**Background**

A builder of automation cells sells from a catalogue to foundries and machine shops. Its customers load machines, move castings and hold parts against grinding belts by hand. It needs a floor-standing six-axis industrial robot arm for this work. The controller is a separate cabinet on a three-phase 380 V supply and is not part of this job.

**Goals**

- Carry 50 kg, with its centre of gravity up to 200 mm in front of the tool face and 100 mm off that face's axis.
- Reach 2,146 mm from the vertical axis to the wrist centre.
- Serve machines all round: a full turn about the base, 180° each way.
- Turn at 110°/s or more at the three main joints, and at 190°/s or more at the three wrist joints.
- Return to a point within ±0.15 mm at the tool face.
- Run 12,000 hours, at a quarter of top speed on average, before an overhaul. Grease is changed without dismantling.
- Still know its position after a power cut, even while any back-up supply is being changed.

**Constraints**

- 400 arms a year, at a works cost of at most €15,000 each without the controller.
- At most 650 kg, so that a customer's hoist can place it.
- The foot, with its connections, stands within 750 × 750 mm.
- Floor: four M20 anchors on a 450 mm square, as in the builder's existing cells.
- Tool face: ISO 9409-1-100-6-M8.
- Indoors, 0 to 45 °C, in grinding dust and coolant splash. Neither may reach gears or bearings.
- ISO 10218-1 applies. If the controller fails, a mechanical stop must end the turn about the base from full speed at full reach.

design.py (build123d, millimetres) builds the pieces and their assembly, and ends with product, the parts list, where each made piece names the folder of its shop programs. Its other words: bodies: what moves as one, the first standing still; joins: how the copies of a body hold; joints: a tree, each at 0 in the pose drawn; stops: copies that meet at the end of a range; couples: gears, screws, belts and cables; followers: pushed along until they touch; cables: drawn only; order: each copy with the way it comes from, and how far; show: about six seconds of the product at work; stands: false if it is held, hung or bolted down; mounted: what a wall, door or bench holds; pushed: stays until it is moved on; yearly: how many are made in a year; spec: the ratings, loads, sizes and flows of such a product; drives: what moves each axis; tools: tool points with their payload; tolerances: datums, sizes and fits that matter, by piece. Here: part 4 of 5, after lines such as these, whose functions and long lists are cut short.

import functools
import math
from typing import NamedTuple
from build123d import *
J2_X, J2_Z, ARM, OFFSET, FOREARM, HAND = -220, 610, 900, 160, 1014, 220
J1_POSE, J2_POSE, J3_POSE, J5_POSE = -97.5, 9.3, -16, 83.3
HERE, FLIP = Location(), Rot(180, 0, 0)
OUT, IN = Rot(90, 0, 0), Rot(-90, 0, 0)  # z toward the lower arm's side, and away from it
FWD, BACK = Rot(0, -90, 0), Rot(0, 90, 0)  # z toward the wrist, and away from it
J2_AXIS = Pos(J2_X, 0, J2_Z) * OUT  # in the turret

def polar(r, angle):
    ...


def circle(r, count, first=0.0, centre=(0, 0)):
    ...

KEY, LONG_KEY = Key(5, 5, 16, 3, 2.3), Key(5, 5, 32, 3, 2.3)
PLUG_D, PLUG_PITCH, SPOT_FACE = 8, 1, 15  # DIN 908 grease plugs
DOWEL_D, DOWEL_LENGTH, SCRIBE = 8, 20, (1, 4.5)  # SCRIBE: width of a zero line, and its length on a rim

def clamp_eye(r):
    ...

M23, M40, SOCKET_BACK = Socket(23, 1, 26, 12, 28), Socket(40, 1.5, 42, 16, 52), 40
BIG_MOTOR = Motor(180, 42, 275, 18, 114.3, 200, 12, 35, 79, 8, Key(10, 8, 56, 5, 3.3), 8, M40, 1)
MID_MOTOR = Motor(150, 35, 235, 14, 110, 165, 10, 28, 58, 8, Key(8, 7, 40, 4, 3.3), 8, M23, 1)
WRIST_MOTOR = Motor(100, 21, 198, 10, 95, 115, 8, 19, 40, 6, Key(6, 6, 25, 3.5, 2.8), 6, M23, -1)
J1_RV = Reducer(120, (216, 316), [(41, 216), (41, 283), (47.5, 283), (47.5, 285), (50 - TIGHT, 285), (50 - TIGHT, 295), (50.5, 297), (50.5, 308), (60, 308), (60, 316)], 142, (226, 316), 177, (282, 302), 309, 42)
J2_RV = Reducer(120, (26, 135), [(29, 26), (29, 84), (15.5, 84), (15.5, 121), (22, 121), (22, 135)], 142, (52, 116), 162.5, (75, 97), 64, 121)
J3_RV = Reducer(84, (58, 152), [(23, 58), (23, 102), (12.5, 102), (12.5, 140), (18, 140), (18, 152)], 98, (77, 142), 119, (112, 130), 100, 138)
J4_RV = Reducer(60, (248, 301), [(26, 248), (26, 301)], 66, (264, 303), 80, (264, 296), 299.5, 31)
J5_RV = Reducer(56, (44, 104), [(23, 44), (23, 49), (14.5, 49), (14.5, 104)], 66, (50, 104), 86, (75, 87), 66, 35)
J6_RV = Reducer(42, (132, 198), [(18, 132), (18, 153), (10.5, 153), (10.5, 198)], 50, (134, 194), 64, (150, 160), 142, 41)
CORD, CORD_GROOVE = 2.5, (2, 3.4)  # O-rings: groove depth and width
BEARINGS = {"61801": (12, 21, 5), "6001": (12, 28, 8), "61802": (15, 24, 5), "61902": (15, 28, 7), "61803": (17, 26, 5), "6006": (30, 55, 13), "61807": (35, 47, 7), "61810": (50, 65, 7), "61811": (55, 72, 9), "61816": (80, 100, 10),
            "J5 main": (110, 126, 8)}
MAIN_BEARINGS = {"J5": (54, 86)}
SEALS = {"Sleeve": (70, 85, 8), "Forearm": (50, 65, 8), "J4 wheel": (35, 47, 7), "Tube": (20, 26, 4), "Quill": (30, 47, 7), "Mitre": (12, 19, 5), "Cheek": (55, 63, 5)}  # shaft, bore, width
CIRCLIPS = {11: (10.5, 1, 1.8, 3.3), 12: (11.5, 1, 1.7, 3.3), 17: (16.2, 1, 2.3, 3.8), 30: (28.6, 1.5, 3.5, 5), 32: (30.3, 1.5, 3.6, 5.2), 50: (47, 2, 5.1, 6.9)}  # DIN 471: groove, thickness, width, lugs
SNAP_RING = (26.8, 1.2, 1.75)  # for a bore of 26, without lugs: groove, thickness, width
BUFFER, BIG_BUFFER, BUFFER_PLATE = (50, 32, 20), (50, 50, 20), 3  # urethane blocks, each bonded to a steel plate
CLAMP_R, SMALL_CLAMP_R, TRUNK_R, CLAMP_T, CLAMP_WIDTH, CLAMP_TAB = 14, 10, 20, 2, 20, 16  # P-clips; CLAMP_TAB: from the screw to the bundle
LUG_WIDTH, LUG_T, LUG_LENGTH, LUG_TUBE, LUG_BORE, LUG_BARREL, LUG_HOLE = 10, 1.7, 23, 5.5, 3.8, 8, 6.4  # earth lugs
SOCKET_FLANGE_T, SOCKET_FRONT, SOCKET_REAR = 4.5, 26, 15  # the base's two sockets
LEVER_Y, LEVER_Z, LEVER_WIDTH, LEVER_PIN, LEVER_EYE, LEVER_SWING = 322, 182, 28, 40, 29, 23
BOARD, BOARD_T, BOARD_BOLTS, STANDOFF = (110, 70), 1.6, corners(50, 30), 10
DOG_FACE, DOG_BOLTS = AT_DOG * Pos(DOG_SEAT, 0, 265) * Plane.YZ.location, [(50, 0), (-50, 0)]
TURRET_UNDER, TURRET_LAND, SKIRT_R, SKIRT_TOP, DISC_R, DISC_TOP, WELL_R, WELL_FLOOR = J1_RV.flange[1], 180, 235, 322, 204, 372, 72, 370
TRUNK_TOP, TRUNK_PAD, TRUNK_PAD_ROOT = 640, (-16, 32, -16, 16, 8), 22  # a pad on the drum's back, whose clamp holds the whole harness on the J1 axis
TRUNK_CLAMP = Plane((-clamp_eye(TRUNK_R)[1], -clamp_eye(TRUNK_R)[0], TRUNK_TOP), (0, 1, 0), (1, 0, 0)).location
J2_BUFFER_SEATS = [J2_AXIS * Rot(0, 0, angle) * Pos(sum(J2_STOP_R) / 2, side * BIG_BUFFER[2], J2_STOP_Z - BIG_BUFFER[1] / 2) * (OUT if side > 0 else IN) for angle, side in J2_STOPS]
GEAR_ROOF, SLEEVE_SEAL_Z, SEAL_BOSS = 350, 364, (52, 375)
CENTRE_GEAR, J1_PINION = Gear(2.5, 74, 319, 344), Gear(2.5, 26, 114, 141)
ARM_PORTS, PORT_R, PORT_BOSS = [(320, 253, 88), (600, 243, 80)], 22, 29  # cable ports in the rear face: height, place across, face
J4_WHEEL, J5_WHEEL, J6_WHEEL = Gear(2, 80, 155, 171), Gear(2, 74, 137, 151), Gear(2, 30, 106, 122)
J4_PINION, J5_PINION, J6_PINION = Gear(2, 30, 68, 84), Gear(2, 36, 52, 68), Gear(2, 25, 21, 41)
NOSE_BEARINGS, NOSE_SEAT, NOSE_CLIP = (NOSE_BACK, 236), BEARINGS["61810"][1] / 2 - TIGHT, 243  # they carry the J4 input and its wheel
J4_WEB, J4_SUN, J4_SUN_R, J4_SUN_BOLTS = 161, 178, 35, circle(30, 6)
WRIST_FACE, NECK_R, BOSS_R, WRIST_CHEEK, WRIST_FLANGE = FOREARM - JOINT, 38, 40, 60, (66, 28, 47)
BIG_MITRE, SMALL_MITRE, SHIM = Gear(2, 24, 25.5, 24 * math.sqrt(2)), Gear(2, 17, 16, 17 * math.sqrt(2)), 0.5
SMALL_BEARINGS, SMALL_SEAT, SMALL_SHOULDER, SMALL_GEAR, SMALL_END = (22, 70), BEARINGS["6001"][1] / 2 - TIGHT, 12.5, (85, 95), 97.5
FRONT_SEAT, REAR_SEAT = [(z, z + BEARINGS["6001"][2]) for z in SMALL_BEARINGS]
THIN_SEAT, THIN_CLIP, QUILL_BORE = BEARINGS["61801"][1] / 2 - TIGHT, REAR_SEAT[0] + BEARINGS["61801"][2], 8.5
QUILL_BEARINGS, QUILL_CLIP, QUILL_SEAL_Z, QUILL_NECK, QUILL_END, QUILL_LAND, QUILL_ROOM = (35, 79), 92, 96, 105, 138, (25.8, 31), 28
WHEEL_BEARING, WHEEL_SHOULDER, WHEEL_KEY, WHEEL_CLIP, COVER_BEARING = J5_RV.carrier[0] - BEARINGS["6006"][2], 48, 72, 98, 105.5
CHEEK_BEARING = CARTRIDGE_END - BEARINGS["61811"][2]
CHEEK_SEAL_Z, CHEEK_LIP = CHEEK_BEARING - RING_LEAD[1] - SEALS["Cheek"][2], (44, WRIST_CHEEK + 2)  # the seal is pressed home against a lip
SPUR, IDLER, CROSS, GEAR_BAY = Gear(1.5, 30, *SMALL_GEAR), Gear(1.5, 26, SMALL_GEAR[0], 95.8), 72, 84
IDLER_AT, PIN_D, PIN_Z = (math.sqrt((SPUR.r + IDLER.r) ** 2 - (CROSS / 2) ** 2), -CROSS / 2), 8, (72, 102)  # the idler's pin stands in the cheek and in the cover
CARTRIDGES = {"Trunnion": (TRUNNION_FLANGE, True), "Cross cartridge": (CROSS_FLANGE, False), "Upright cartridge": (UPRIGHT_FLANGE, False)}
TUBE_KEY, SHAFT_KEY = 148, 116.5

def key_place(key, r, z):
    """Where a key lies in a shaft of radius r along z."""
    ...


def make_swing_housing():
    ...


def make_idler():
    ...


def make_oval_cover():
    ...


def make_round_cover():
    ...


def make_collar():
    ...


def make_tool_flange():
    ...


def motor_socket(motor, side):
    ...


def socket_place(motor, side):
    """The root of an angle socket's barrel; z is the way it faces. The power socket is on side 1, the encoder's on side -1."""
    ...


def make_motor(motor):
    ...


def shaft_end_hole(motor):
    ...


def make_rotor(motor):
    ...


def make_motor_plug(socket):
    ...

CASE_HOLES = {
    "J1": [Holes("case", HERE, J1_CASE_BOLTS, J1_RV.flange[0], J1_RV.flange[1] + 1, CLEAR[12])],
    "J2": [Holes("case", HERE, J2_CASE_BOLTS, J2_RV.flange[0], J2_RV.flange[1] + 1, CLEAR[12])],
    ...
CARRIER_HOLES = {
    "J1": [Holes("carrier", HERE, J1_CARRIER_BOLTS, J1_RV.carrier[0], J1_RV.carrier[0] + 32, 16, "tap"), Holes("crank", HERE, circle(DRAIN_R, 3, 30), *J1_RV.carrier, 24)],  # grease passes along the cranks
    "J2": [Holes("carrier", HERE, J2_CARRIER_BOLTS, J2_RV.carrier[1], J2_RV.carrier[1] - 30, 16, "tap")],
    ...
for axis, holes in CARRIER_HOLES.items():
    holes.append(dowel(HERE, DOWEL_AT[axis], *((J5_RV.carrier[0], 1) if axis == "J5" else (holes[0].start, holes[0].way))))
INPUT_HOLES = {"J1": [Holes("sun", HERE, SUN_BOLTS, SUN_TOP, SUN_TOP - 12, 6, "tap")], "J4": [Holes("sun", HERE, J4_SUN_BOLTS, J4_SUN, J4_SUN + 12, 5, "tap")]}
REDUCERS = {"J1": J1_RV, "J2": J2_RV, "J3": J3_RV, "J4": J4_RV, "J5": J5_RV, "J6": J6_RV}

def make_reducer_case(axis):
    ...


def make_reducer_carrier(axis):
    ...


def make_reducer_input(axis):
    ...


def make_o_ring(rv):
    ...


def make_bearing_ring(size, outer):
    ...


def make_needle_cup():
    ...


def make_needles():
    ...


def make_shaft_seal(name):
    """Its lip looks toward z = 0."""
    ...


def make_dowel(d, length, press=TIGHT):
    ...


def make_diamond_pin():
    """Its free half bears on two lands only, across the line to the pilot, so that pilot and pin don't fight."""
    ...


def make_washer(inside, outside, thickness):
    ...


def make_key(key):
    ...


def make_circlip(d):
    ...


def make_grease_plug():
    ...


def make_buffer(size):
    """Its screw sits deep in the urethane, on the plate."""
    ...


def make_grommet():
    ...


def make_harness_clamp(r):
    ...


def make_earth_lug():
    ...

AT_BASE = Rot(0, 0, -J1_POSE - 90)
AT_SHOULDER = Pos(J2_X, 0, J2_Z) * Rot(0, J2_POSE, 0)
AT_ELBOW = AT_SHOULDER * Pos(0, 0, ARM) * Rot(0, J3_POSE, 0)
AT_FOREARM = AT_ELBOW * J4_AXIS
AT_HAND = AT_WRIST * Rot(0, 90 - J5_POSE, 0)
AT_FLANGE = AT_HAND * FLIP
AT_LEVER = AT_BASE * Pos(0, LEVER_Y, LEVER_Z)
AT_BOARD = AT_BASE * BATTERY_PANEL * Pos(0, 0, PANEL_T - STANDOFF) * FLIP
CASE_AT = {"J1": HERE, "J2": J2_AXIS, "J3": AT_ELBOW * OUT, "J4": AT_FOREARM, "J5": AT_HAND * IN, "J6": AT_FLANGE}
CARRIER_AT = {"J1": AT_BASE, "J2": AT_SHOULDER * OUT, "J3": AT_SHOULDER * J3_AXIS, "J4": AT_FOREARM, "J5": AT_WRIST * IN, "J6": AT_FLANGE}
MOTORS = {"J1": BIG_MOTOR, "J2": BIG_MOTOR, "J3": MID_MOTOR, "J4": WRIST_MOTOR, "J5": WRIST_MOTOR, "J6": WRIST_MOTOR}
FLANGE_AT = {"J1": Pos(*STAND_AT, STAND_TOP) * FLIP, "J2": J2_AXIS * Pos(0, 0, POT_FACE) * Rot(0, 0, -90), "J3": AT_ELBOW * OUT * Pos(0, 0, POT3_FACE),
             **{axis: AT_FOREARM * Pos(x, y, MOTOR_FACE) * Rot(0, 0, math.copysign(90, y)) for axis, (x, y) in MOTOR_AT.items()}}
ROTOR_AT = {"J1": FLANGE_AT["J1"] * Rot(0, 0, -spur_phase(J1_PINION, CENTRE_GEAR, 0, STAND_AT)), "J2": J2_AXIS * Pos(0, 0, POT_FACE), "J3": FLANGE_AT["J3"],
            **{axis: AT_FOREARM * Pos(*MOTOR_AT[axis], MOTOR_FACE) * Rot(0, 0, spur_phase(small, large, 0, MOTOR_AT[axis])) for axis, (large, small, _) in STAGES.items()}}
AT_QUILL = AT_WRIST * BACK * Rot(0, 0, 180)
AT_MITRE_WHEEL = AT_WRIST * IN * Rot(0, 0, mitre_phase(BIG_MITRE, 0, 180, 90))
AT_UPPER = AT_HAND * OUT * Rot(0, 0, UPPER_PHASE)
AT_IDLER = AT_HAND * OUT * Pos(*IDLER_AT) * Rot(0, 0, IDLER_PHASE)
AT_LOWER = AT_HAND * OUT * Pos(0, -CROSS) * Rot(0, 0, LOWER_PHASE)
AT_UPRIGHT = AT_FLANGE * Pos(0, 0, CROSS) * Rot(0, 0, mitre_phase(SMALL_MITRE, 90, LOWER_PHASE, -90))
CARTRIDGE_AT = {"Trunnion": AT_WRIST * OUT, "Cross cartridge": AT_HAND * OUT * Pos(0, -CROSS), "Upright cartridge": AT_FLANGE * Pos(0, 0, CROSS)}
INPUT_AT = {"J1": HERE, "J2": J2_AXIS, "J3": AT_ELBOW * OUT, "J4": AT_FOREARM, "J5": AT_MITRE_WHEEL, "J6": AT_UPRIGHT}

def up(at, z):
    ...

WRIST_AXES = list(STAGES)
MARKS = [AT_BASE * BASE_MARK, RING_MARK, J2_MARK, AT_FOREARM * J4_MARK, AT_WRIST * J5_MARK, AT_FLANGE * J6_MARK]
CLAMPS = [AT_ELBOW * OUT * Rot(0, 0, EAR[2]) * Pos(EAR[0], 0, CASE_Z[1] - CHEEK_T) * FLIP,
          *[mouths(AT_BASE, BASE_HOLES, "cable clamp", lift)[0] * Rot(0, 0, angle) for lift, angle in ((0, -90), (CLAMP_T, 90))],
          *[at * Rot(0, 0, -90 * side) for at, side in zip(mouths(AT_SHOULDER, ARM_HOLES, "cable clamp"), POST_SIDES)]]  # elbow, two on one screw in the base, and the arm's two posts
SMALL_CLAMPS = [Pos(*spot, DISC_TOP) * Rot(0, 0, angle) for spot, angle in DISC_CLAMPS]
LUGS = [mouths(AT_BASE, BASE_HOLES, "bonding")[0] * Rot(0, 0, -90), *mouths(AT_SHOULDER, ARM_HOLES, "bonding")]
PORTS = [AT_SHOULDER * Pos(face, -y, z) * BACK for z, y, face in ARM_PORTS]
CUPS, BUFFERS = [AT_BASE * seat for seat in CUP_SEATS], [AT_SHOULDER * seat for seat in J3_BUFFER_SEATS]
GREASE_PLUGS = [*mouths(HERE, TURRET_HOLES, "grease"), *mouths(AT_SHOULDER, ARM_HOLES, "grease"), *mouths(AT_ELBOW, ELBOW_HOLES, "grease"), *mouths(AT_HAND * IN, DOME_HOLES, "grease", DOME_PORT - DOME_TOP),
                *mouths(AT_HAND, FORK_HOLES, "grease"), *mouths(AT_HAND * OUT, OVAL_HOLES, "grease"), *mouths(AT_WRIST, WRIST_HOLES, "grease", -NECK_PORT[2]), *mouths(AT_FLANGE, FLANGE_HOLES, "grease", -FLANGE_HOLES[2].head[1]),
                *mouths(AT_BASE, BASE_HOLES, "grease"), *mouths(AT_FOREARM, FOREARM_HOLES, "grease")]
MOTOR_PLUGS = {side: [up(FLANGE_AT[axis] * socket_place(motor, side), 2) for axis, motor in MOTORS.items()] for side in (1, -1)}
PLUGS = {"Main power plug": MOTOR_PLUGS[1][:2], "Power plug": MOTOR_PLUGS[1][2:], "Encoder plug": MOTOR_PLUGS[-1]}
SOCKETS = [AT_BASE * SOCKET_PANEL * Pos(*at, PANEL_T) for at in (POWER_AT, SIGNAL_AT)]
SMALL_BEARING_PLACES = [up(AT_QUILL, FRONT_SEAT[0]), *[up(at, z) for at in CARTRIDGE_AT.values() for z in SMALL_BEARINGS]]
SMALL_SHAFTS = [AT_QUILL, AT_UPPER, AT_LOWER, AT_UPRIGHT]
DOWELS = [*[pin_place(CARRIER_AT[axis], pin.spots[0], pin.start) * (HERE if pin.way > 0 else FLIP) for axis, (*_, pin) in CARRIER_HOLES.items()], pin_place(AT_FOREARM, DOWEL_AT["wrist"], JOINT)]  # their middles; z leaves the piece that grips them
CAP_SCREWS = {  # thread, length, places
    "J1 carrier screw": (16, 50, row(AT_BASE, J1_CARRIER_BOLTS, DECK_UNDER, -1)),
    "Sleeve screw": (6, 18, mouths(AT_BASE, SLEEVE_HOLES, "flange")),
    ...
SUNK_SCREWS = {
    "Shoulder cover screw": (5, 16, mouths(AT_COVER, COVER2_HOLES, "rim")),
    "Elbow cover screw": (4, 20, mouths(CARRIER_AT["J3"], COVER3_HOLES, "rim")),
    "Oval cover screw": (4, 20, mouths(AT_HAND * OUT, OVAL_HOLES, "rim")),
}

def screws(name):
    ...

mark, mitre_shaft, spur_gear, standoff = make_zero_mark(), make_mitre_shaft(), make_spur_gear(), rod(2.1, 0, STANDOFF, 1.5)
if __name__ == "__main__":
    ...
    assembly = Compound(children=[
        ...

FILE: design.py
        *[place * make_bearing_ring("6001", False) for place in SMALL_BEARING_PLACES],  # Mitre bearing inner
        *[place * make_bearing_ring("6001", True) for place in SMALL_BEARING_PLACES],  # Mitre bearing outer
        up(AT_QUILL, REAR_SEAT[0]) * make_bearing_ring("61801", False),  # Thin mitre bearing inner-1
        up(AT_QUILL, REAR_SEAT[0]) * make_bearing_ring("61801", True),  # Thin mitre bearing outer-1
        up(CARTRIDGE_AT["Trunnion"], CHEEK_BEARING) * make_bearing_ring("61811", False),  # Cheek bearing inner-1
        up(CARTRIDGE_AT["Trunnion"], CHEEK_BEARING) * make_bearing_ring("61811", True),  # Cheek bearing outer-1
        up(AT_HAND * OUT, CHEEK_SEAL_Z + SEALS["Cheek"][2]) * FLIP * make_shaft_seal("Cheek"),  # Cheek seal-1
        AT_HAND * make_swing_housing(),  # Swing housing-1
        *[at * spur_gear for at in (AT_UPPER, AT_LOWER)],  # Spur gear
        AT_IDLER * make_idler(),  # Idler-1
        *[up(AT_IDLER, z) * make_washer(8.06, 14, 1) for z in (GEAR_BAY, IDLER.z1)],  # Idler shim
        up(AT_IDLER, IDLER.z0 + 0.4) * make_needle_cup(),  # Idler bearing cup-1
        up(AT_IDLER, IDLER.z0 + 0.4) * make_needles(),  # Idler bearing needles-1
        up(AT_IDLER, PIN_Z[0]) * make_dowel(PIN_D, PIN_Z[1] - PIN_Z[0]),  # Idler pin-1
        AT_HAND * OUT * make_oval_cover(),  # Oval cover-1
        AT_HAND * IN * make_round_cover(),  # Round cover-1
        AT_FLANGE * make_collar(),  # Collar-1
        AT_FLANGE * make_tool_flange(),  # Tool flange-1
        *[at * mark for at in MARKS],  # Zero mark
        *[FLANGE_AT[axis] * make_motor(BIG_MOTOR) for axis in ("J1", "J2")],  # Main motor
        *[ROTOR_AT[axis] * make_rotor(BIG_MOTOR) for axis in ("J1", "J2")],  # Main rotor
        FLANGE_AT["J3"] * make_motor(MID_MOTOR),  # J3 motor-1
        ROTOR_AT["J3"] * make_rotor(MID_MOTOR),  # J3 rotor-1
        *[FLANGE_AT[axis] * make_motor(WRIST_MOTOR) for axis in WRIST_AXES],  # Wrist motor
        *[ROTOR_AT[axis] * make_rotor(WRIST_MOTOR) for axis in WRIST_AXES],  # Wrist rotor
        CASE_AT["J1"] * make_reducer_case("J1"),  # J1 reducer case-1
        CARRIER_AT["J1"] * make_reducer_carrier("J1"),  # J1 reducer carrier-1
        INPUT_AT["J1"] * make_reducer_input("J1"),  # J1 reducer input-1
        up(CASE_AT["J1"], J1_RV.seal) * make_o_ring(J1_RV),  # J1 O-ring-1
        CASE_AT["J2"] * make_reducer_case("J2"),  # J2 reducer case-1
        CARRIER_AT["J2"] * make_reducer_carrier("J2"),  # J2 reducer carrier-1
        INPUT_AT["J2"] * make_reducer_input("J2"),  # J2 reducer input-1
        up(CASE_AT["J2"], J2_RV.seal) * make_o_ring(J2_RV),  # J2 O-ring-1
        CASE_AT["J3"] * make_reducer_case("J3"),  # J3 reducer case-1
        CARRIER_AT["J3"] * make_reducer_carrier("J3"),  # J3 reducer carrier-1
        INPUT_AT["J3"] * make_reducer_input("J3"),  # J3 reducer input-1
        up(CASE_AT["J3"], J3_RV.seal) * make_o_ring(J3_RV),  # J3 O-ring-1
        CASE_AT["J4"] * make_reducer_case("J4"),  # J4 reducer case-1
        CARRIER_AT["J4"] * make_reducer_carrier("J4"),  # J4 reducer carrier-1
        INPUT_AT["J4"] * make_reducer_input("J4"),  # J4 reducer input-1
        up(CASE_AT["J4"], J4_RV.seal) * make_o_ring(J4_RV),  # J4 O-ring-1
        CASE_AT["J5"] * make_reducer_case("J5"),  # J5 reducer case-1
        CARRIER_AT["J5"] * make_reducer_carrier("J5"),  # J5 reducer carrier-1
        *[up(CARRIER_AT["J5"], z) * make_bearing_ring("J5 main", False) for z in MAIN_BEARINGS["J5"]],  # J5 main bearing inner
        *[up(CASE_AT["J5"], z) * make_bearing_ring("J5 main", True) for z in MAIN_BEARINGS["J5"]],  # J5 main bearing outer
        INPUT_AT["J5"] * make_reducer_input("J5"),  # J5 reducer input-1
        up(CASE_AT["J5"], J5_RV.seal) * make_o_ring(J5_RV),  # J5 O-ring-1
        CASE_AT["J6"] * make_reducer_case("J6"),  # J6 reducer case-1
        CARRIER_AT["J6"] * make_reducer_carrier("J6"),  # J6 reducer carrier-1
        INPUT_AT["J6"] * make_reducer_input("J6"),  # J6 reducer input-1
        up(CASE_AT["J6"], J6_RV.seal) * make_o_ring(J6_RV),  # J6 O-ring-1

        *[AT_FOREARM * key_place(KEY, r, z) * make_key(KEY) for r, z in ((16, TUBE_KEY), (8.5, SHAFT_KEY))],  # Key
        AT_MITRE_WHEEL * key_place(LONG_KEY, 8.5, WHEEL_KEY) * make_key(LONG_KEY),  # Long key-1
        *[up(at, DOWEL_LENGTH / 2) * FLIP * make_diamond_pin() for at in DOWELS],  # Dowel
        *[up(at, SMALL_GEAR[1]) * make_circlip(11) for at in SMALL_SHAFTS[1:]],  # Circlip 11
        up(AT_QUILL, THIN_CLIP) * make_circlip(12),  # Circlip 12-1
        *[place * make_circlip(17) for place in (up(AT_FOREARM, J6_WHEEL.z0) * FLIP, up(AT_MITRE_WHEEL, WHEEL_CLIP))],  # Circlip 17
        *[place * make_circlip(30) for place in (up(AT_QUILL, QUILL_CLIP), up(AT_MITRE_WHEEL, J5_RV.carrier[0]))],  # Circlip 30
        up(AT_FOREARM, J5_WHEEL.z0) * FLIP * make_circlip(32),  # Circlip 32-1
        up(AT_FOREARM, NOSE_CLIP) * make_circlip(50),  # Circlip 50-1
        *[place * make_motor_plug(M40) for place in PLUGS["Main power plug"]],  # Main power plug
        *[place * make_motor_plug(M23) for place in PLUGS["Power plug"]],  # Power plug
        *[place * make_motor_plug(M23) for place in PLUGS["Encoder plug"]],  # Encoder plug
        *[place * make_buffer(BUFFER) for place in BUFFERS],  # Buffer
        *[place * make_buffer(BIG_BUFFER) for place in J2_BUFFER_SEATS],  # J2 buffer
        *[place * make_grease_plug() for place in GREASE_PLUGS],  # Grease plug
        *[place * make_grommet() for place in PORTS],  # Grommet
        TRUNK_CLAMP * make_harness_clamp(TRUNK_R),  # Trunk clamp-1
        *[place * make_harness_clamp(CLAMP_R) for place in CLAMPS],  # Harness clamp
        *[place * make_harness_clamp(SMALL_CLAMP_R) for place in SMALL_CLAMPS],  # Motor cable clamp
        *[place * make_earth_lug() for place in LUGS],  # Earth lug
        *[screw for screw in screws("J1 carrier screw")],  # J1 carrier screw
        *[screw for screw in screws("Sleeve screw")],  # Sleeve screw
        *[screw for screw in screws("Panel screw")],  # Panel screw
        *[screw for screw in screws("Socket screw")],  # Socket screw
        *[screw for screw in screws("Board screw")],  # Board screw
        *[screw for screw in screws("Earth screw")],  # Earth screw
        *[screw for screw in screws("Pivot screw")],  # Pivot screw
        *[screw for screw in screws("Cup screw")],  # Cup screw
        *[screw for screw in screws("Dog screw")],  # Dog screw
        *[screw for screw in screws("Buffer screw")],  # Buffer screw
        *[screw for screw in screws("J1 case screw")],  # J1 case screw
        *[screw for screw in screws("Centre gear screw")],  # Centre gear screw
        *[screw for screw in screws("J1 screw with thread lock")],  # J1 screw with thread lock
        *[screw for screw in screws("Main motor screw")],  # Main motor screw
        *[screw for screw in screws("J2 case screw")],  # J2 case screw
        *[screw for screw in screws("Input screw")],  # Input screw
        *[screw for screw in screws("J2 carrier screw")],  # J2 carrier screw
        *[screw for screw in screws("J3 carrier screw")],  # J3 carrier screw
        *[screw for screw in screws("J3 case screw")],  # J3 case screw
        *[screw for screw in screws("J3 motor screw")],  # J3 motor screw
        *[screw for screw in screws("Wrist motor screw")],  # Wrist motor screw
        *[screw for screw in screws("Pinion screw with thread lock")],  # Pinion screw with thread lock
        *[screw for screw in screws("Nose screw")],  # Nose screw
        *[screw for screw in screws("J4 carrier screw")],  # J4 carrier screw
        *[screw for screw in screws("J4 wheel screw")],  # J4 wheel screw
        *[screw for screw in screws("J4 case screw")],  # J4 case screw
        *[screw for screw in screws("Wrist screw")],  # Wrist screw
        *[screw for screw in screws("J5 carrier screw")],  # J5 carrier screw
        *[screw for screw in screws("J5 case screw")],  # J5 case screw
        *[screw for screw in screws("Trunnion screw")],  # Trunnion screw
        *[screw for screw in screws("Cartridge screw")],  # Cartridge screw
        *[screw for screw in screws("J6 case screw")],  # J6 case screw
        *[screw for screw in screws("Flange screw")],  # Flange screw
        *[screw for screw in screws("Mark screw")],  # Mark screw
        *[screw for screw in screws("Clamp screw")],  # Clamp screw
        *[screw for screw in screws("Bonding screw")],  # Bonding screw
        *[screw for screw in screws("Shoulder cover screw")],  # Shoulder cover screw
        *[screw for screw in screws("Elbow cover screw")],  # Elbow cover screw
        *[screw for screw in screws("Oval cover screw")],  # Oval cover screw
    ])


# ================================================================ the product
ORANGE, MOTOR_GREY = "#f5871a paint", "#6c7076 paint"
IRON, CAST_ALLOY, BAR_ALLOY, GEAR_STEEL, SHAFT_STEEL = "ductile iron", "aluminium A356", "aluminium 6061-T6", "case-hardening steel 16MnCr5", "alloy steel 42CrMo4"  # the A356 castings are treated to T6
MADE = {
    (IRON, ORANGE): ["Base", "Turret", "Stop ring", "Lower arm"],
    (CAST_ALLOY, ORANGE): ["Shoulder cover", "Elbow housing", "Forearm", "Wrist body", "Swing housing"],
    (BAR_ALLOY, ORANGE): ["Elbow cover", "Nose", "Oval cover", "Round cover", "Collar", "Zero mark"],
    (GEAR_STEEL, "steel"): ["Centre gear", "J1 pinion", "J4 pinion", "J5 pinion", "J6 pinion", "J4 wheel", "J5 wheel", "J6 wheel", "Mitre quill", "Mitre wheel", "Mitre shaft", "Spur gear", "Idler"],
    (SHAFT_STEEL, "steel"): ["Tube shaft", "Inner shaft", "Pivot pin"],
    ("steel C45", "blackened steel"): ["Cable sleeve", *CARTRIDGES, "Pilot sleeve", "Tool flange"],
    (SHAFT_STEEL, ORANGE): ["Stop lever", "Stop dog"],
    ("mild steel S235", ORANGE): ["Socket plate", "Battery plate", "Crush cup"],
    ("FR4", "green plastic"): ["Battery board"],
    ("steel C45", "steel"): ["Quill spacer"],
}
REDUCER_SOLD = {  # name; grams of case, carrier and input
    "J1": ("hollow cycloidal reducer, ratio 42, 1960 N m", 20000, 28700, 920),
    "J2": ("cycloidal reducer, ratio 121, 3136 N m", 16000, 26500, 1500),
    "J3": ("cycloidal reducer, ratio 138, 1600 N m", 8000, 13300, 700),
    "J4": ("hollow cycloidal reducer, ratio 31, 390 N m", 1900, 3600, 880),
    "J5": ("cycloidal reducer, ratio 35, 412 N m", 2190, 3590, 150),  # without its two main bearings
    "J6": ("cycloidal reducer, ratio 41, 245 N m", 1400, 2300, 28),
}
MOTOR_SOLD = {  # name; grams of housing and rotor
    "Main": (BIG_MOTOR, "AC servo motor 5.5 kW 35 N m 400 V, with 24 V brake 72 N m, 17-bit absolute encoder, PTC thermal protector and shaft seal", 17000, 6000),
    "J3": (MID_MOTOR, "AC servo motor 3 kW 14.3 N m 400 V, with 24 V brake 22 N m, 17-bit absolute encoder, PTC thermal protector and shaft seal", 10000, 3000),
    "Wrist": (WRIST_MOTOR, "AC servo motor 1.5 kW 4.8 N m 400 V, with 24 V brake 8 N m, 17-bit absolute encoder, PTC thermal protector and shaft seal", 4800, 1200),
}
BEARING_SOLD = {  # size, seals, grams; the open ones let the grease through
    "Centre": ("61816", "", 150), "Nose": ("61810", "", 52), "Tube": ("61807", "-2RS", 30), "Tail": ("61902", "-2RS", 16), "Pilot": ("61803", "-2RS", 8),
    "Quill": ("6006", "", 116), "Wheel": ("6006", "", 116), "Cover": ("61802", "", 7), "Mitre": ("6001", "-2RS", 22), "Thin mitre": ("61801", "-2RS", 6), "Cheek": ("61811", "-2RS", 83),
}
SEAL_SOLD = {"Sleeve": ("A", 36), "Forearm": ("A", 22), "J4 wheel": ("A", 11), "Tube": ("G", 1.8), "Quill": ("A", 14), "Mitre": ("A", 2.5), "Cheek": ("G", 9)}


def xyz(vector):
    return [round(v, 4) + 0.0 for v in vector]


def along(at, way=(0, 0, 1)):
    return xyz((at * Pos(*way)).position - at.position)


def thread(male, d, pitch, start, end):
    return {"male": male, "d": d, "pitch": pitch, "from": xyz(start), "to": xyz(end)}


def tapped(holes):
    return [thread(False, h.d, h.pitch, (*spot, h.start), (*spot, h.end)) for h in holes if h.kind == "tap" for spot in h.spots]


def bought(name, finish, material, grams, threads=()):
    return {"bought": name, "finish": finish, "material": material, "grams": grams, **({"threads": list(threads)} if threads else {})}


PIECES = {name: {"folder": name.lower().replace(" ", "_"), "material": material, "finish": finish} for (material, finish), names in MADE.items() for name in names}
for axis, (name, case, carrier, shaft) in REDUCER_SOLD.items():
    PIECES[f"{axis} reducer case"] = bought(name, ORANGE, "steel", case, tapped(CASE_HOLES[axis]))
    PIECES[f"{axis} reducer carrier"] = bought(name, "steel", "steel", carrier, tapped(CARRIER_HOLES[axis]))
    PIECES[f"{axis} reducer input"] = bought(name, "steel", "steel", shaft, tapped(INPUT_HOLES.get(axis, [])))
    PIECES[f"{axis} O-ring"] = {"bought": f"ORING {2 * (REDUCERS[axis].body - CORD_GROOVE[0])}x{CORD}", "material": "rubber NBR"}
for ring, grams in (("inner", 55), ("outer", 105)):  # they come in the reducer
    PIECES[f"J5 main bearing {ring}"] = bought(REDUCER_SOLD["J5"][0], "bright steel", "bearing steel 100Cr6", grams)
for size, (motor, name, housing, rotor) in MOTOR_SOLD.items():
    barrels = [thread(True, socket.d, socket.pitch, at.position, up(at, socket.neck).position) for side in (1, -1) for at, socket in [(socket_place(motor, side), motor_socket(motor, side))]]
    PIECES[f"{size} motor"] = bought(name, MOTOR_GREY, "aluminium", housing, barrels)
    PIECES[f"{size} rotor"] = bought(name, "steel", "steel", rotor, tapped([shaft_end_hole(motor)]))
for place, (size, seals, grams) in BEARING_SOLD.items():  # C3 play, since most sit tight on both rings
    for ring, share in (("inner", 0.35), ("outer", 0.65)):
        PIECES[f"{place} bearing {ring}"] = bought("ball bearing {}{} C3, {} x {} x {}".format(size, seals, *BEARINGS[size]), "bright steel", "bearing steel 100Cr6", round(share * grams, 1))
for d, (groove, thickness, *_) in CIRCLIPS.items():
    PIECES[f"Circlip {d}"] = bought(f"shaft circlip DIN 471 {d} x {thickness}, groove {groove} x {thickness + 0.1}", "blackened spring steel", "spring steel", round(d * d / 280, 1)) | {"flexible": True}
for name, (kind, grams) in SEAL_SOLD.items():
    PIECES[f"{name} seal"] = bought("rotary shaft seal {} x {} x {}, type {}, nbr".format(*SEALS[name], kind), "black rubber", "rubber", grams)
for name, d in (("Lug", 6), ("Earth", 8)):
    PIECES[f"{name} lock washer"] = bought(f"spring lock washer DIN 127 B M{d}, zinc steel", "zinc steel", "spring steel", round(d * d / 40, 1))
for name, key, grams in (("Key", KEY, 2.9), ("Long key", LONG_KEY, 6)):
    PIECES[name] = bought(f"parallel key DIN6885 A {key.width} x {key.height} x {key.length}, steel C45", "bright steel", "steel C45", grams)
PLUG_THREAD = {socket: [thread(False, socket.d, socket.pitch, (0, 0, 0), (0, 0, socket.neck - 2))] for socket in (M23, M40)}
PIECES.update({
    **{name: {"bought": f"ISO4762 M{d}x{length}"} for name, (d, length, _) in CAP_SCREWS.items()},
    **{name: {"bought": f"ISO10642 M{d}x{length}"} for name, (d, length, _) in SUNK_SCREWS.items()},
    "Dowel": bought(f"diamond locating pin {DOWEL_D} x {DOWEL_LENGTH}, shank p6, head f7, hardened steel", "ground steel", "hardened steel, 60 HRC", 6.5),
    "Idler pin": bought(f"hardened dowel pin {PIN_D} m6 x {PIN_Z[1] - PIN_Z[0]}, steel, ISO 8734", "ground steel", "hardened steel, 60 HRC", 11.8),
    "Snap ring": bought("bore snap ring SB 26 x {1}, groove {0} x 1.3".format(*SNAP_RING), "blackened spring steel", "spring steel", 1.2) | {"flexible": True},
    "Keeper washer": bought("large or penny washer ISO7093 M5, 15 x 1, zinc steel", "zinc steel", "mild steel", 1.2),
    "Earth lug": bought("bare ring terminal 6 mm2, M6", "tin", "copper, tinned", 2.1),
    "Standoff": {"bought": f"STANDOFF M3x{STANDOFF}"},
    "Earth washer": {"bought": "ISO7089 M8"},
    "Wrist washer": {"bought": "ISO7089 M12"},
    "End washer": bought("shaft end washer M8, 44 x 4", "blackened steel", "steel C45", 46),
    "Wrist end washer": bought("shaft end washer M6, 22 x 2", "blackened steel", "steel C45", 5.4),
    "Mitre shim": bought(f"shim ring 12 x 18 x {SHIM}, steel, DIN 988", "steel", "steel strip, cold rolled", 0.6),
    "Big mitre shim": bought(f"shim ring 30 x 42 x {SHIM}, steel, DIN 988", "steel", "steel strip, cold rolled", 2.7),
    "Idler shim": bought("shim ring 8 x 14 x 1, steel, DIN 988", "steel", "steel strip, cold rolled", 0.8),
    "Idler bearing cup": bought("drawn cup needle bearing HK0810, 8 x 12 x 10", "bright steel", "case-hardened sheet steel", 1.7),
    "Idler bearing needles": bought("drawn cup needle bearing HK0810, 8 x 12 x 10", "bright steel", "bearing steel 100Cr6 needles in a steel cage", 1.4),
    "Power socket": bought("rectangular power socket, size 24 B, 690 V, 9 pins of 40 A, 24 pins of 16 A and an earth contact, keyed", "zinc steel", "aluminium", 420),
    "Signal socket": bought("flanged circular signal socket, 55 pins, 60 V 3 A, keyed", "zinc steel", "aluminium", 70),
    "Main power plug": bought("M40 motor and brake plug, 6 pins, 630 V 70 A, keyed", MOTOR_GREY, "zinc", 260, PLUG_THREAD[M40]),
    "Power plug": bought("M23 motor and brake plug, 8 pins, 630 V 30 A, keyed", MOTOR_GREY, "zinc", 70, PLUG_THREAD[M23]),
    "Encoder plug": bought("M23 encoder plug, 12 pins, 60 V 3 A, keyed", MOTOR_GREY, "zinc", 60, PLUG_THREAD[M23]),
    **{name: bought("urethane stop buffer {} x {} x {}, 95 Shore A, on a steel plate".format(*size), "#f5871a plastic", "rubber", grams) for name, size, grams in (("Buffer", BUFFER, 65), ("J2 buffer", BIG_BUFFER, 105))},
    "Grease plug": bought("screw plug M8x1 with captive NBR seal, hexagon socket 4", "zinc steel", "mild steel S235", 5, [thread(True, PLUG_D, PLUG_PITCH, (0, 0, 0), (0, 0, -8))]),
    "Grommet": bought(f"slit push-in rubber grommet for a {2 * PORT_R} mm hole and a {2 * CLAMP_R} mm bundle", "black rubber", "rubber", 17),
    **{name: bought(f"P-clip {2 * r:g} mm, band {CLAMP_WIDTH} wide, rubber-lined steel, M8", "zinc steel", "mild steel S235", grams) for name, r, grams in (("Harness clamp", CLAMP_R, 30), ("Motor cable clamp", SMALL_CLAMP_R, 22), ("Trunk clamp", TRUNK_R, 42))},
})


def each(*names):
    """All copies of these screws."""
    return [f"{name}-{k + 1}" for name in names for k in range(len({**CAP_SCREWS, **SUNK_SCREWS}[name][2]))]


def some(name, *numbers):
    return [f"{name}-{k}" for k in numbers]


def one(*names):
    return [name if name[0] == "@" or name.split("-")[-1].isdigit() else f"{name}-1" for name in names]


def zero_mark(k):
    return [f"Zero mark-{k}", *some("Mark screw", 2 * k - 1, 2 * k)]


def three(name, k):
    return some(name, *range(3 * k - 2, 3 * k + 1))


def four(name, k):
    return some(name, *range(4 * k - 3, 4 * k + 1))


def mitre_bearings(k):
    """The front and the rear bearing of a mitre shaft, by place and number."""
    return [("Mitre", 2 * k - 2), ("Mitre", 2 * k - 1)] if k > 1 else [("Mitre", 1), ("Thin mitre", 1)]


def mitre_rings(ring, k):
    return [f"{place} bearing {ring}-{n}" for place, n in mitre_bearings(k)]


KEEPERS = some("Keeper washer", *range(1, len(J4_SUN_BOLTS) + 1))
BODIES = {
    "base": one("Base"),
    "stop lever": one("Stop lever"),
    "turret": [*one("Turret", "Stop ring", "J1 reducer case", "J1 O-ring", "Centre bearing outer", "Sleeve seal", "J2 reducer case", "J2 O-ring", "Trunk clamp", "Stop dog"), *each("J1 case screw", "Dog screw", "Main motor screw", "J2 case screw"),
               *[copy for name in ("Main motor", "Main power plug", "Encoder plug", "J2 buffer", "Motor cable clamp") for copy in some(name, 1, 2)],
               *some("Buffer screw", 3, 4), *four("Grease plug", 1), *zero_mark(2), *zero_mark(3), *some("Clamp screw", 1, 4, 5)],
    "centre gear": [*one("Centre gear", "J1 reducer input"), *some("Centre bearing inner", 1, 2), *each("Centre gear screw")],
    "J1 rotor": one("Main rotor", "J1 pinion", "End washer", "J1 screw with thread lock"),
    "J2 rotor": one("Main rotor-2", "J2 reducer input", "Input screw"),
    "lower arm": [*one("Lower arm", "J2 reducer carrier", "J3 reducer carrier", "Shoulder cover", "Elbow cover", "Earth lug-2", "Lug lock washer-2", "Bonding screw-2"), *some("Grommet", 1, 2), *four("Grease plug", 2), *some("Dowel", 2, 3),
                  *each("J2 carrier screw", "J3 carrier screw", "Shoulder cover screw", "Elbow cover screw"), *some("Buffer", 1, 2), *some("Buffer screw", 1, 2), *some("Harness clamp", 4, 5), *some("Clamp screw", 6, 7)],
    "elbow": [*one("Elbow housing", "J3 reducer case", "J3 O-ring", "J3 motor", "Nose", "J4 reducer carrier", "Dowel-4", "Tail bearing outer", "Harness clamp", "Clamp screw-2"), *three("Wrist motor", 1), *some("Nose bearing outer", 1, 2),
              *four("Power plug", 1), *some("Encoder plug", 3, 4, 5, 6), *each("J3 case screw", "J3 motor screw", "Wrist motor screw", "Nose screw", "J4 carrier screw"), *four("Grease plug", 3), *zero_mark(4)],
    "J3 rotor": one("J3 rotor", "J3 reducer input", "Input screw-2"),
    **{f"{axis} rotor": [f"{axis} pinion-1", f"Wrist rotor-{k}", f"Wrist end washer-{k}", f"Pinion screw with thread lock-{k}"] for k, axis in enumerate(WRIST_AXES, 1)},
    "J4 input": [*one("J4 wheel", "J4 wheel seal", "J4 reducer input", "Tube bearing outer", "Circlip 50"), *some("Nose bearing inner", 1, 2), *each("J4 wheel screw"), *KEEPERS],
    "J5 shaft": [*one("Tube shaft", "Tube seal", "J5 wheel", "Key", "Mitre quill", "Mitre seal", "Big mitre shim", "Quill spacer", "Pilot bearing outer", "Snap ring", "Circlip 30", "Circlip 32"), *some("Tube bearing inner", 1, 2), *some("Quill bearing inner", 1, 2), *mitre_rings("outer", 1)],
    "J6 shaft": [*one("Inner shaft", "J6 wheel", "Mitre shaft", "Mitre shim", "Tail bearing inner", "Pilot bearing inner", "Circlip 12", "Circlip 17", "Key-2"), *mitre_rings("inner", 1)],
    "forearm": [*one("Forearm", "Forearm seal", "Tube bearing outer-2", "J4 reducer case", "J4 O-ring", "Wrist body", "Pilot sleeve", "Quill seal", "Wheel bearing outer", "J5 reducer carrier", "Trunnion", "Cheek bearing inner"),
                *some("Grease plug", 17, 20), *some("J5 main bearing inner", 1, 2), *some("Quill bearing outer", 1, 2), *mitre_rings("outer", 2), *each("J4 case screw", "Wrist screw", "J5 carrier screw", "Trunnion screw"), *four("Wrist washer", 1), *some("Dowel", 5, 7), *zero_mark(5)],
    "J5 input": one("Mitre wheel", "Big mitre shim-2", "Wheel bearing inner", "Cover bearing inner", "J5 reducer input", "Long key", "Circlip 30-2", "Circlip 17-2"),
    "upper cross shaft": [*one("Mitre shaft-2", "Mitre shim-2", "Spur gear", "Circlip 11"), *mitre_rings("inner", 2)],
    "hand": [*one("Swing housing", "J5 reducer case", "J5 O-ring", "J6 reducer case", "J6 O-ring", "Cheek bearing outer", "Cheek seal", "Cover bearing outer", "Cross cartridge", "Upright cartridge", "Idler pin", "Idler shim-1", "Idler shim-2",
                  "Idler bearing needles", "Oval cover", "Round cover", "Collar"), *some("J5 main bearing outer", 1, 2), *four("Grease plug", 4), *mitre_rings("outer", 3), *mitre_rings("outer", 4),
             *each("J5 case screw", "J6 case screw", "Oval cover screw", "Cartridge screw"), *zero_mark(6)],
    "idler": one("Idler", "Idler bearing cup"),
    "lower cross shaft": [*one("Mitre shaft-3", "Mitre shim-3", "Spur gear-2", "Circlip 11-2"), *mitre_rings("inner", 3)],
    "J6 input": [*one("Mitre shaft-4", "Mitre shim-4", "J6 reducer input", "Circlip 11-3"), *mitre_rings("inner", 4)],
    "flange": [*one("Tool flange", "J6 reducer carrier", "Dowel-6", "Grease plug-18"), *each("Flange screw")],
}


def hinge(name, on, moves, at, travel=None, pose=0):
    return {"name": name, "type": "hinge", "on": on, "moves": moves, "at": xyz(at.position), "axis": along(at), **({"range": [round(end - pose, 1) for end in travel]} if travel else {})}


JOINTS = [  # the ranges are the controller's; the hard stops of J1 to J3 lie beyond them
    hinge("J1", "base", "turret", up(HERE, TURRET_UNDER), (-180, 180), J1_POSE),
    hinge("J2", "turret", "lower arm", up(J2_AXIS, J2_RV.flange[1]), (-70, 130), -J2_POSE),
    hinge("J3", "lower arm", "elbow", up(CARRIER_AT["J3"], J3_RV.flange[0]), (-175, 80), -J3_POSE),
    hinge("J4", "elbow", "forearm", up(AT_FOREARM, J4_RV.flange[0]), (-360, 360)),
    hinge("J5", "forearm", "hand", CARRIER_AT["J5"], (-115, 115), -J5_POSE),
    hinge("J6", "hand", "flange", up(AT_FLANGE, J6_RV.flange[1]), (-450, 450)),
    hinge("stop lever", "base", "stop lever", AT_LEVER, (-LEVER_SWING, LEVER_SWING)),
    *[hinge(f"{axis} rotor", "turret" if axis in ("J1", "J2") else "elbow", f"{axis} rotor", at) for axis, at in ROTOR_AT.items()],
    *[hinge(name, on, name, at) for name, on, at in (
        ("centre gear", "turret", up(HERE, GEAR_ROOF)), ("J4 input", "elbow", up(AT_FOREARM, J4_SUN)), ("J5 shaft", "elbow", up(AT_FOREARM, FOREARM - QUILL_BEARINGS[1])),
        ("J6 shaft", "elbow", up(AT_FOREARM, FOREARM - REAR_SEAT[0])), ("J5 input", "forearm", up(AT_MITRE_WHEEL, WHEEL_KEY)), ("upper cross shaft", "hand", up(AT_UPPER, WRIST_CHEEK)),
        ("idler", "hand", up(AT_IDLER, IDLER.z0)), ("lower cross shaft", "hand", up(AT_LOWER, WRIST_CHEEK)), ("J6 input", "hand", up(AT_UPRIGHT, WRIST_CHEEK)))],
]


def mesh(follows, drive, ratio, *between):
    return {"follows": follows, "drive": drive, "ratio": ratio, "between": one(*between)}


def geared(follows, axis, way, output="carrier"):
    """The input gear drives the cranks in the carrier, whose cycloid discs roll in the case; the ratio is that to the output."""
    return {**mesh(follows, axis, way * REDUCERS[axis].ratio, f"{axis} reducer input", f"{axis} reducer {output}"), "unit": True}


COUPLES = [
    geared("centre gear", "J1", -1),
    mesh("J1 rotor", "centre gear", CENTRE_GEAR.teeth / J1_PINION.teeth, "J1 pinion", "Centre gear"),
    geared("J2 rotor", "J2", 1),
    geared("J3 rotor", "J3", -1),
    geared("J4 input", "J4", -1, "case"),
    mesh("J4 rotor", "J4 input", -J4_WHEEL.teeth / J4_PINION.teeth, "J4 pinion", "J4 wheel"),
    # The wrist is a differential: the J5 shaft also turns once for each turn of J4, and the J6 shaft once for each turn of J4 and of J5. A couple names one drive
    geared("J5 input", "J5", -1, "case"),
    mesh("J5 shaft", "J5 input", 1, "Mitre quill", "Mitre wheel"),
    mesh("J5 rotor", "J5 shaft", -J5_WHEEL.teeth / J5_PINION.teeth, "J5 pinion", "J5 wheel"),
    geared("J6 input", "J6", 1),
    mesh("lower cross shaft", "J6 input", -1, "Mitre shaft-3", "Mitre shaft-4"),
    mesh("idler", "lower cross shaft", -SPUR.teeth / IDLER.teeth, "Idler", "Spur gear-2"),
    mesh("upper cross shaft", "idler", -IDLER.teeth / SPUR.teeth, "Spur gear", "Idler"),
    mesh("J6 shaft", "upper cross shaft", 1, "Mitre shaft", "Mitre shaft-2"),
    mesh("J6 rotor", "J6 shaft", -J6_WHEEL.teeth / J6_PINION.teeth, "J6 pinion", "J6 wheel"),
]
RATINGS = {"J1": ("Main", 1, 1960, 4900, 150), "J2": ("Main", 2, 3100, 7800, 149), "J3": ("J3", 1, 1400, 4000, 130), "J4": ("Wrist", 1, 330, 900, 215), "J5": ("Wrist", 2, 280, 800, 250), "J6": ("Wrist", 3, 190, 500, 365)}
# The J6 motor turns with J5 as well as with J4
DRIVES = [{"joint": axis, "by": [f"{size} motor-{k}", f"{size} rotor-{k}"], "rated": rated, "peak": peak, "speed": speed, "brake": True, **({"with": "J4"} if axis in ("J5", "J6") else {})}
          for axis, (size, k, rated, peak, speed) in RATINGS.items()]
GRIPPED = {
    "Base": ["Pivot pin", "Dowel-1"],
    "Battery plate": four("Standoff", 1),
    "Turret": ["Centre bearing outer", "Sleeve seal"],
    "J1 reducer carrier": ["Centre bearing outer-2"],
    "Centre gear": ["Centre bearing inner"],
    "J1 reducer input": ["Centre bearing inner-2"],
    "Lower arm": ["Grommet-1", "Grommet-2", "Dowel-2", "Dowel-3"],
    "Nose": ["Dowel-4", *some("Nose bearing outer", 1, 2)],
    "J4 reducer input": some("Nose bearing inner", 1, 2),
    "J4 wheel": ["Tube bearing outer", "J4 wheel seal"],
    "Tube shaft": ["Tube seal", *some("Tube bearing inner", 1, 2)],
    "Inner shaft": ["Tail bearing inner", "Pilot bearing inner"],
    "Forearm": ["Forearm seal", "Dowel-7"],
    "Wrist body": ["Dowel-5"],
    "Pilot sleeve": ["Quill seal"],
    "Mitre quill": ["Mitre seal", *some("Quill bearing inner", 1, 2), *mitre_rings("outer", 1)],
    "Mitre wheel": ["Wheel bearing inner", "Cover bearing inner"],
    "J5 reducer carrier": some("J5 main bearing inner", 1, 2),
    "J5 reducer case": some("J5 main bearing outer", 1, 2),
    "Trunnion": ["Cheek bearing inner", *mitre_rings("outer", 2)],
    "Cross cartridge": mitre_rings("outer", 3),
    "Upright cartridge": mitre_rings("outer", 4),
    **{f"Mitre shaft-{k}": mitre_rings("inner", k) for k in (1, 2, 3, 4)},
    "Swing housing": ["Cheek bearing outer", "Cheek seal", "Idler pin"],
    "Idler": ["Idler bearing cup"],
    "Tool flange": ["Dowel-6"],
}
JOINS = [[*one(copy, host), "press"] for host, copies in GRIPPED.items() for copy in copies]


# ---------------------------------------------------------------- harness
def station(body, at, point, way):
    return body, (at * Pos(*point)).position, Vector(along(at, way)).normalized()


def eye(body, at, r, way):
    x, z = clamp_eye(r)
    return station(body, at, (x, 0, z), (0, way, 0))


def strand(across, *legs):
    """One cable's way; each leg is the stations of a bundle, and the cable's place in that bundle, whose first axis starts along 'across'."""
    across, last, points = Vector(across), legs[0][0][0][2], []
    for stations, (u, v) in legs:
        for body, point, way in stations:
            across, last = across - (last + way) * (across.dot(way) / (1 + last.dot(way))), way
            points.append((body, point + across * u + way.cross(across) * v, way))
    return points


def through_j1(feed, spot, onward):
    """From a clamp in the connector box, up the trunk at the place 'spot', and on from the trunk's clamp."""
    *below, foot = strand(BASE_ACROSS, feed, (TRUNK_FOOT, spot))
    head, *above = strand((0, 1, 0), ([eye("turret", TRUNK_CLAMP, TRUNK_R, 1)], spot), onward)
    twist = math.radians(J1_POSE) / (TRUNK_TOP - TRUNK_LOW - TRUNK_BEND)
    return [*below, *[(body, point, (way + way.cross(point) * twist).normalized()) for body, point, way in (foot, head)], *above]


def drop(side, angle, spot):
    """From one side of the trunk's clamp in an arch toward 'angle', and down to a bend over 'spot' on the disc."""
    arch = Pos(side * ARCH_FROM[0], ARCH_FROM[1], TRUNK_TOP + CLAMP_WIDTH / 2) * Rot(0, 0, angle)
    return [station("turret", arch, (ARCH, 0, ARCH), (1, 0, 0)), station("turret", arch, (2 * ARCH, 0, 0), (0, 0, -1)), station("turret", Pos(*spot, DISC_TOP), (0, 0, clamp_eye(SMALL_CLAMP_R)[1] + ARCH), (0, 0, -1))]


# All cables that cross J1 hang as one trunk from its clamp, down the axis and clear of the sleeve, to a free bend over the floor.
# The trunk is laid straight at J1 = 0, greased and left untied, so that its whole length takes the twist.
TRUNK_LOW, TRUNK_BEND, BASE_ACROSS = 35, 70, along(AT_BASE, (0, 1, 0))
TRUNK_FOOT = [station("base", AT_BASE, (0, TRUNK_BEND, TRUNK_LOW), (0, -1, 0)), station("base", AT_BASE, (0, 0, TRUNK_LOW + TRUNK_BEND), (0, 0, 1))]
TURRET_FEED = [eye("base", CLAMPS[1], CLAMP_R, -1), station("base", AT_BASE, (-62, 210, 92), (0.1, -1, 0))]
ARM_FEED = [eye("base", CLAMPS[2], CLAMP_R, 1), station("base", AT_BASE, (-36, 210, 58), (0.1, -1, 0))]
ARCH, ARCH_FROM = 60, (8, 9)  # the J1 and J2 cables beyond the trunk's clamp: radius of their bends, and where they leave it
BRANCHES = {
    "J1": [*drop(1, 0, (90, 6)), eye("turret", SMALL_CLAMPS[0], SMALL_CLAMP_R, 1), station("turret", HERE, (215, 30, 450), (0, 0.45, 1))],
    "J2": [*drop(-1, 145, (-70, 54)), eye("turret", SMALL_CLAMPS[1], SMALL_CLAMP_R, -1), station("turret", HERE, (-185, 105, 430), (-0.4, 0, 0.8))],
}
# The loop at the shoulder is long enough to lie over the drum with the arm 130 degrees forward, and that at the elbow to go round its boss with the forearm 175 degrees up.
# Both are clamped at both ends, and run in a braided sleeve, which is not drawn
SHOULDER_LOOP = [station("turret", HERE, (35, -10, 780), (0.45, 0.25, 0.85)), station("turret", HERE, (200, 55, 930), (0.3, 0, 1)),
                 station("lower arm", AT_SHOULDER, (300, -70, 475), (-0.2, -0.95, -0.1)), station("lower arm", AT_SHOULDER, (255, -200, 375), (-0.45, -0.6, -0.65))]

ELBOW_LOOP = [eye("lower arm", CLAMPS[3], CLAMP_R, 1), *[station("lower arm", PORTS[0], (0, 0, z), (0, 0, -1)) for z in (6, -12)], station("lower arm", AT_SHOULDER, (5, -260, 400), (0, 0, 1)),
              station("lower arm", AT_SHOULDER, (0, -255, 525), (0, 0, 1)), *[station("lower arm", PORTS[1], (0, 0, z), (0, 0, 1)) for z in (-12, 6)], eye("lower arm", CLAMPS[4], CLAMP_R, 1),
              station("lower arm", AT_SHOULDER, (195, -195, 535), (0, 0.6, -0.8)), station("lower arm", AT_SHOULDER, (110, -148, 440), (-1, 0.1, 0)),
              station("lower arm", AT_SHOULDER, (40, -125, 530), (0, 0.15, 1)), eye("elbow", CLAMPS[0], CLAMP_R, -1), station("elbow", AT_ELBOW, (180, -60, -45), (0.2, 0.55, 0.8))]
RING = circle(9.3, 8)
LEADS = {"J1": (13, (3, -6.6), (-6.6, -6.6)), "J2": (13, (3, 6.6), (-6.6, 6.6)), "J3": (10.5, (0, 0), RING[6]),  # power cable; places of the power and the encoder cable in their bundle
         "J4": (8, RING[0], RING[1]), "J5": (8, RING[2], RING[3]), "J6": (8, RING[4], RING[5])}
IN_TRUNK, ARM_IN_TRUNK = {"J1": ((11.7, -6.6), (7.4, -15.2)), "J2": ((11.7, 6.6), (7.4, 15.2))}, -6.7  # their places in the trunk, and the middle of the arm's bundle beside them
ENCODER_CABLE, EARTH_WIRE, BATTERY_PLUG = 6, 5, (-44, 0, BOARD_T + 6)


def cable(d, stations):
    return {"d": d, "finish": "black rubber", "through": [[body, xyz(point), xyz(way)] for body, point, way in stations]}


def pin(socket, spot):
    return station("base", SOCKETS[socket], (*spot, -SOCKET_REAR), (0, 0, -1))


def to_arm(spot, *onward):
    return through_j1((ARM_FEED, spot), (spot[0] + ARM_IN_TRUNK, spot[1]), ([*SHOULDER_LOOP, *onward], spot))


def motor_cable(axis, encoder):
    k, (d, *spots) = list(MOTORS).index(axis), LEADS[axis]
    side, spot = 1 - 2 * encoder, spots[encoder]
    plug = MOTOR_PLUGS[side][k]
    body, run = ("turret", through_j1((TURRET_FEED, spot), IN_TRUNK[axis][encoder], (BRANCHES[axis], (spot[0], 0)))) if axis in BRANCHES else ("elbow", to_arm(spot, *ELBOW_LOOP))
    x, y, z = (AT_ELBOW.inverse() * plug).position
    rise = [station(body, AT_ELBOW, (x + (80 if z > OFFSET + 90 else 95) + 12 * encoder, 0.8 * y, z - 70), (0, 0.2 * y, 100))] if axis in WRIST_AXES else []
    return cable(ENCODER_CABLE if encoder else d, [pin(encoder, polar(8, 60 * k) if encoder else (0, 45 - 15 * k)), *run, *rise, station(body, plug, (0, 0, motor_socket(MOTORS[axis], side).plug), (0, 0, -1))])


def at_lug(body, lug):
    return station(body, lug, (LUG_LENGTH - LUG_WIDTH / 2, 0, LUG_TUBE / 2), (-1, 0, 0))


CABLES = [*[motor_cable(axis, encoder) for axis in MOTORS for encoder in (0, 1)],
          cable(EARTH_WIRE, [pin(0, (-5, -45)), *strand(BASE_ACROSS, (TURRET_FEED, (10.5, 0))), at_lug("base", LUGS[0])]),
          cable(EARTH_WIRE, [pin(0, (5, -45)), *to_arm(RING[7]), at_lug("lower arm", LUGS[1])]),
          cable(3, [station("base", AT_BOARD, BATTERY_PLUG, (0, 0, 1)), station("base", AT_BASE, (-60, 312, 60), (0, 0, -1)), station("base", AT_BASE, (20, 318, 30), (1, 0, 0)),  # slack, to draw the plate out
                    station("base", AT_BASE, (85, 322, 90), (0, 0, 1)), station("base", SOCKETS[1], (0, 0, -SOCKET_REAR), (0, 0, 1))])]


# ---------------------------------------------------------------- order of assembly
def put(names, at=None, travel=0, way=1):
    """They come in along z of 'at'."""
    names = one(names) if isinstance(names, str) else one(*names)
    return {"put": names, **({"from": along(at, (0, 0, way)), "travel": travel} if at is not None else {})}


def drive_in(name, *numbers):
    _, length, places = {**CAP_SCREWS, **SUNK_SCREWS}[name]
    return put(some(name, *numbers) or each(name), places[numbers[0] - 1 if numbers else 0], length + 2)


def beside(copies, places, travel):
    """What sits round the forearm comes to its hole from above or from below."""
    return [{"put": [copy for copy, at in zip(copies, places) if way * (AT_FOREARM.inverse() * at).position.X > 0],
             "path": [along(places[0], (0, 0, travel)), along(AT_FOREARM, (way * 100, 0, 0))]} for way in (1, -1)]


def drive_in_beside(name):
    _, length, places = CAP_SCREWS[name]
    return beside(each(name), places, length + 2)


def group(name, *steps):
    return {"group": name, "steps": list(steps)}


def sprung(name):
    """An O-ring is stretched into its groove."""
    return {"put": one(name), "in_place": "opened"}


def reducer(axis):
    """The input gears come loose with their reducers; those of J2 and J3 go in and out on their motors."""
    rings = [ring for k, _ in enumerate(MAIN_BEARINGS.get(axis, ()), 1) for ring in bearing(f"{axis} main", k)]
    return group(f"{axis} reducer", put([f"{axis} reducer case", f"{axis} reducer carrier", *rings]), sprung(f"{axis} O-ring"))


def bearing(place, k=1):
    return [f"{place} bearing inner-{k}", f"{place} bearing outer-{k}"]


def key_in(name, at):
    return put(name, at * BACK, 4)


def mitre_unit(housing, k, *between):
    """A mitre shaft in its two bearings; 'between' goes over the shaft before the rear one."""
    at, (front, rear) = SMALL_SHAFTS[k - 1], mitre_bearings(k)
    return [group(f"mitre shaft {k}", put(f"Mitre shaft-{k}"), put(f"Mitre shim-{k}", at, 80)), put(housing), put(bearing(*front), at, 20, -1), put(f"@mitre shaft {k}", at, 100, -1), *between, put(bearing(*rear), at, 70)]


def splined_on(name, k):
    return [put(name, SMALL_SHAFTS[k], 22), put(f"Circlip 11-{k}", SMALL_SHAFTS[k], 6)]


def dowel_in(k):
    return put(f"Dowel-{k}", DOWELS[k - 1], 12)


def buffer_on(name, at, screw):
    return [put(name, at, 5), drive_in("Buffer screw", screw)]


def motor_with_pinion(axis, size, k, washer, screw):
    at = ROTOR_AT[axis]
    return group(f"{axis} motor", put([f"{size} motor-{k}", f"{size} rotor-{k}"]), put(f"{axis} pinion", at, 90), put(f"{washer}-{k}", at, 70), drive_in(screw, k))


def motor_with_input(axis, size, k, screw):
    return group(f"{axis} motor", put([f"{size} motor-{k}", f"{size} rotor-{k}"]), put(f"{axis} reducer input", ROTOR_AT[axis], 90), drive_in("Input screw", screw))


def through_window(name, at, lift):
    return {"put": [name], "path": [along(at, way) for way in ((0, 0, lift), (-18, 0, 0), (0, 0, 100))]}


def mark_on(k):
    return [put(f"Zero mark-{k}", MARKS[k - 1], 12), drive_in("Mark screw", 2 * k - 1, 2 * k)]


def one_by_one(name, places, numbers, travel):
    return [put(f"{name}-{k}", places[k - 1], travel) for k in numbers]


def numbers(first, count):
    return range(first, first + count)


ORDER = [
    group("base", put("Base"), dowel_in(1), put("Pivot pin", HERE, 40), *mark_on(1), *one_by_one("Grease plug", GREASE_PLUGS, [19], 10),
          *[step for k in (1, 2) for step in (put(f"Crush cup-{k}", CUPS[k - 1], 5), drive_in("Cup screw", k))], put("Stop lever", HERE, 46), put("End washer-2", HERE, 10), drive_in("Pivot screw")),
    group("centre gear", put("Centre gear"), put("J1 reducer input", HERE, 10, -1), drive_in("Centre gear screw"), put(bearing("Centre", 1), HERE, 15), put(bearing("Centre", 2), HERE, 20, -1)),
    reducer("J1"), group("J1 gearing", put("@J1 reducer"), put("@centre gear", HERE, 50)),
    group("J1 unit", put("Turret"), put("Sleeve seal", HERE, 80, -1), put("@J1 gearing", HERE, 70, -1), put("Stop ring", HERE, 80, -1), drive_in("J1 case screw"),
          put("@base", HERE, 60, -1), drive_in("J1 carrier screw"), put("Cable sleeve", HERE, 380, -1), drive_in("Sleeve screw"), put("Earth lug-1", LUGS[0], 200), put("Lug lock washer-1", LUGS[0], 200), drive_in("Bonding screw", 1)),
    put("@J1 unit"),  # built upside down, so that all its screws are driven from above, and then turned over
    put("Stop dog", DOG_FACE, 30), drive_in("Dog screw"), *buffer_on("J2 buffer-1", J2_BUFFER_SEATS[0], 3), *buffer_on("J2 buffer-2", J2_BUFFER_SEATS[1], 4),
    *one_by_one("Grease plug", GREASE_PLUGS, numbers(1, 4), 10), *mark_on(2), *mark_on(3), put("Trunk clamp", TRUNK_CLAMP, 10), drive_in("Clamp screw", 1),
    *one_by_one("Motor cable clamp", SMALL_CLAMPS, (1, 2), 10), drive_in("Clamp screw", 4, 5),
    motor_with_pinion("J1", "Main", 1, "End washer", "J1 screw with thread lock"), put("@J1 motor", HERE, 150), drive_in("Main motor screw", *numbers(1, 4)),
    reducer("J2"), put("@J2 reducer", J2_AXIS, 150), drive_in("J2 case screw"),
    group("arm", put("Lower arm"), dowel_in(2), dowel_in(3), *buffer_on("Buffer-1", BUFFERS[0], 1), *buffer_on("Buffer-2", BUFFERS[1], 2)),
    put("@arm", J2_AXIS, 70), drive_in("J2 carrier screw"), *one_by_one("Grease plug", GREASE_PLUGS, numbers(5, 4), 10), *one_by_one("Grommet", PORTS, (1, 2), 12),
    put("Shoulder cover", J2_AXIS, 170), drive_in("Shoulder cover screw"), put("Earth lug-2", LUGS[1], 10), put("Lug lock washer-2", LUGS[1], 10), drive_in("Bonding screw", 2),
    *one_by_one("Harness clamp", CLAMPS, (4, 5), 10), drive_in("Clamp screw", 6, 7),
    motor_with_input("J2", "Main", 2, 1), put("@J2 motor", J2_AXIS, 160, -1), drive_in("Main motor screw", *numbers(5, 4)),
    reducer("J4"), group("inner shaft", put("Inner shaft"), put(bearing("Pilot"), AT_FOREARM, 70)), group("front wheel", put("J4 wheel"), put(bearing("Tube"), AT_FOREARM, 15)),
    group("nose", put("Nose"), dowel_in(4), put(bearing("Nose", 1), AT_FOREARM, 10, -1), put(bearing("Nose", 2), AT_FOREARM, 30), put("J4 reducer input", AT_FOREARM, 125, -1), put("Circlip 50", AT_FOREARM, 80),
          put("@J4 reducer", AT_FOREARM, 75), drive_in("J4 carrier screw"), put("@front wheel", AT_FOREARM, 20, -1), put("Tube shaft", AT_FOREARM, 200), put("Tube seal", AT_FOREARM, 8, -1),
          put("J4 wheel seal", AT_FOREARM, 40, -1), key_in("Key-1", AT_FOREARM), put(KEEPERS, AT_FOREARM, 10, -1), drive_in("J4 wheel screw"), put("J5 wheel", AT_FOREARM, 30, -1), put("Circlip 32", AT_FOREARM, 8, -1),
          put("@inner shaft", AT_FOREARM, 830), put("Snap ring", AT_FOREARM, 70), key_in("Key-2", AT_FOREARM), put("J6 wheel", AT_FOREARM, 40, -1), put("Circlip 17-1", AT_FOREARM, 15, -1), put(bearing("Tail"), AT_FOREARM, 10, -1)),
    reducer("J3"),
    *[motor_with_pinion(axis, "Wrist", k, "Wrist end washer", "Pinion screw with thread lock") for k, axis in enumerate(WRIST_AXES, 1)],
    group("elbow", put("Elbow housing"), put("@J3 reducer", CASE_AT["J3"], 130), drive_in("J3 case screw"),
          put("@nose", AT_FOREARM, 120), drive_in("Nose screw"), *mark_on(4), *one_by_one("Grease plug", GREASE_PLUGS, numbers(9, 4), 10),
          put("Harness clamp-1", CLAMPS[0], 10), drive_in("Clamp screw", 2), *[put(f"@{axis} motor", AT_FOREARM, 100, -1) for axis in WRIST_AXES], drive_in("Wrist motor screw")),
    put("@elbow", CASE_AT["J3"], 40, -1), drive_in("J3 carrier screw"), put("Elbow cover", CASE_AT["J3"], 100), drive_in("Elbow cover screw"),
    motor_with_input("J3", "J3", 1, 2), put("@J3 motor", CASE_AT["J3"], 130, -1), drive_in("J3 motor screw"),
    group("forearm", put("Forearm"), put("Forearm seal", AT_FOREARM, 20, -1), dowel_in(7), *one_by_one("Grease plug", GREASE_PLUGS, [20], 10)), put("@forearm", AT_FOREARM, 640), *drive_in_beside("J4 case screw"), put(bearing("Tube", 2), AT_FOREARM, 105),
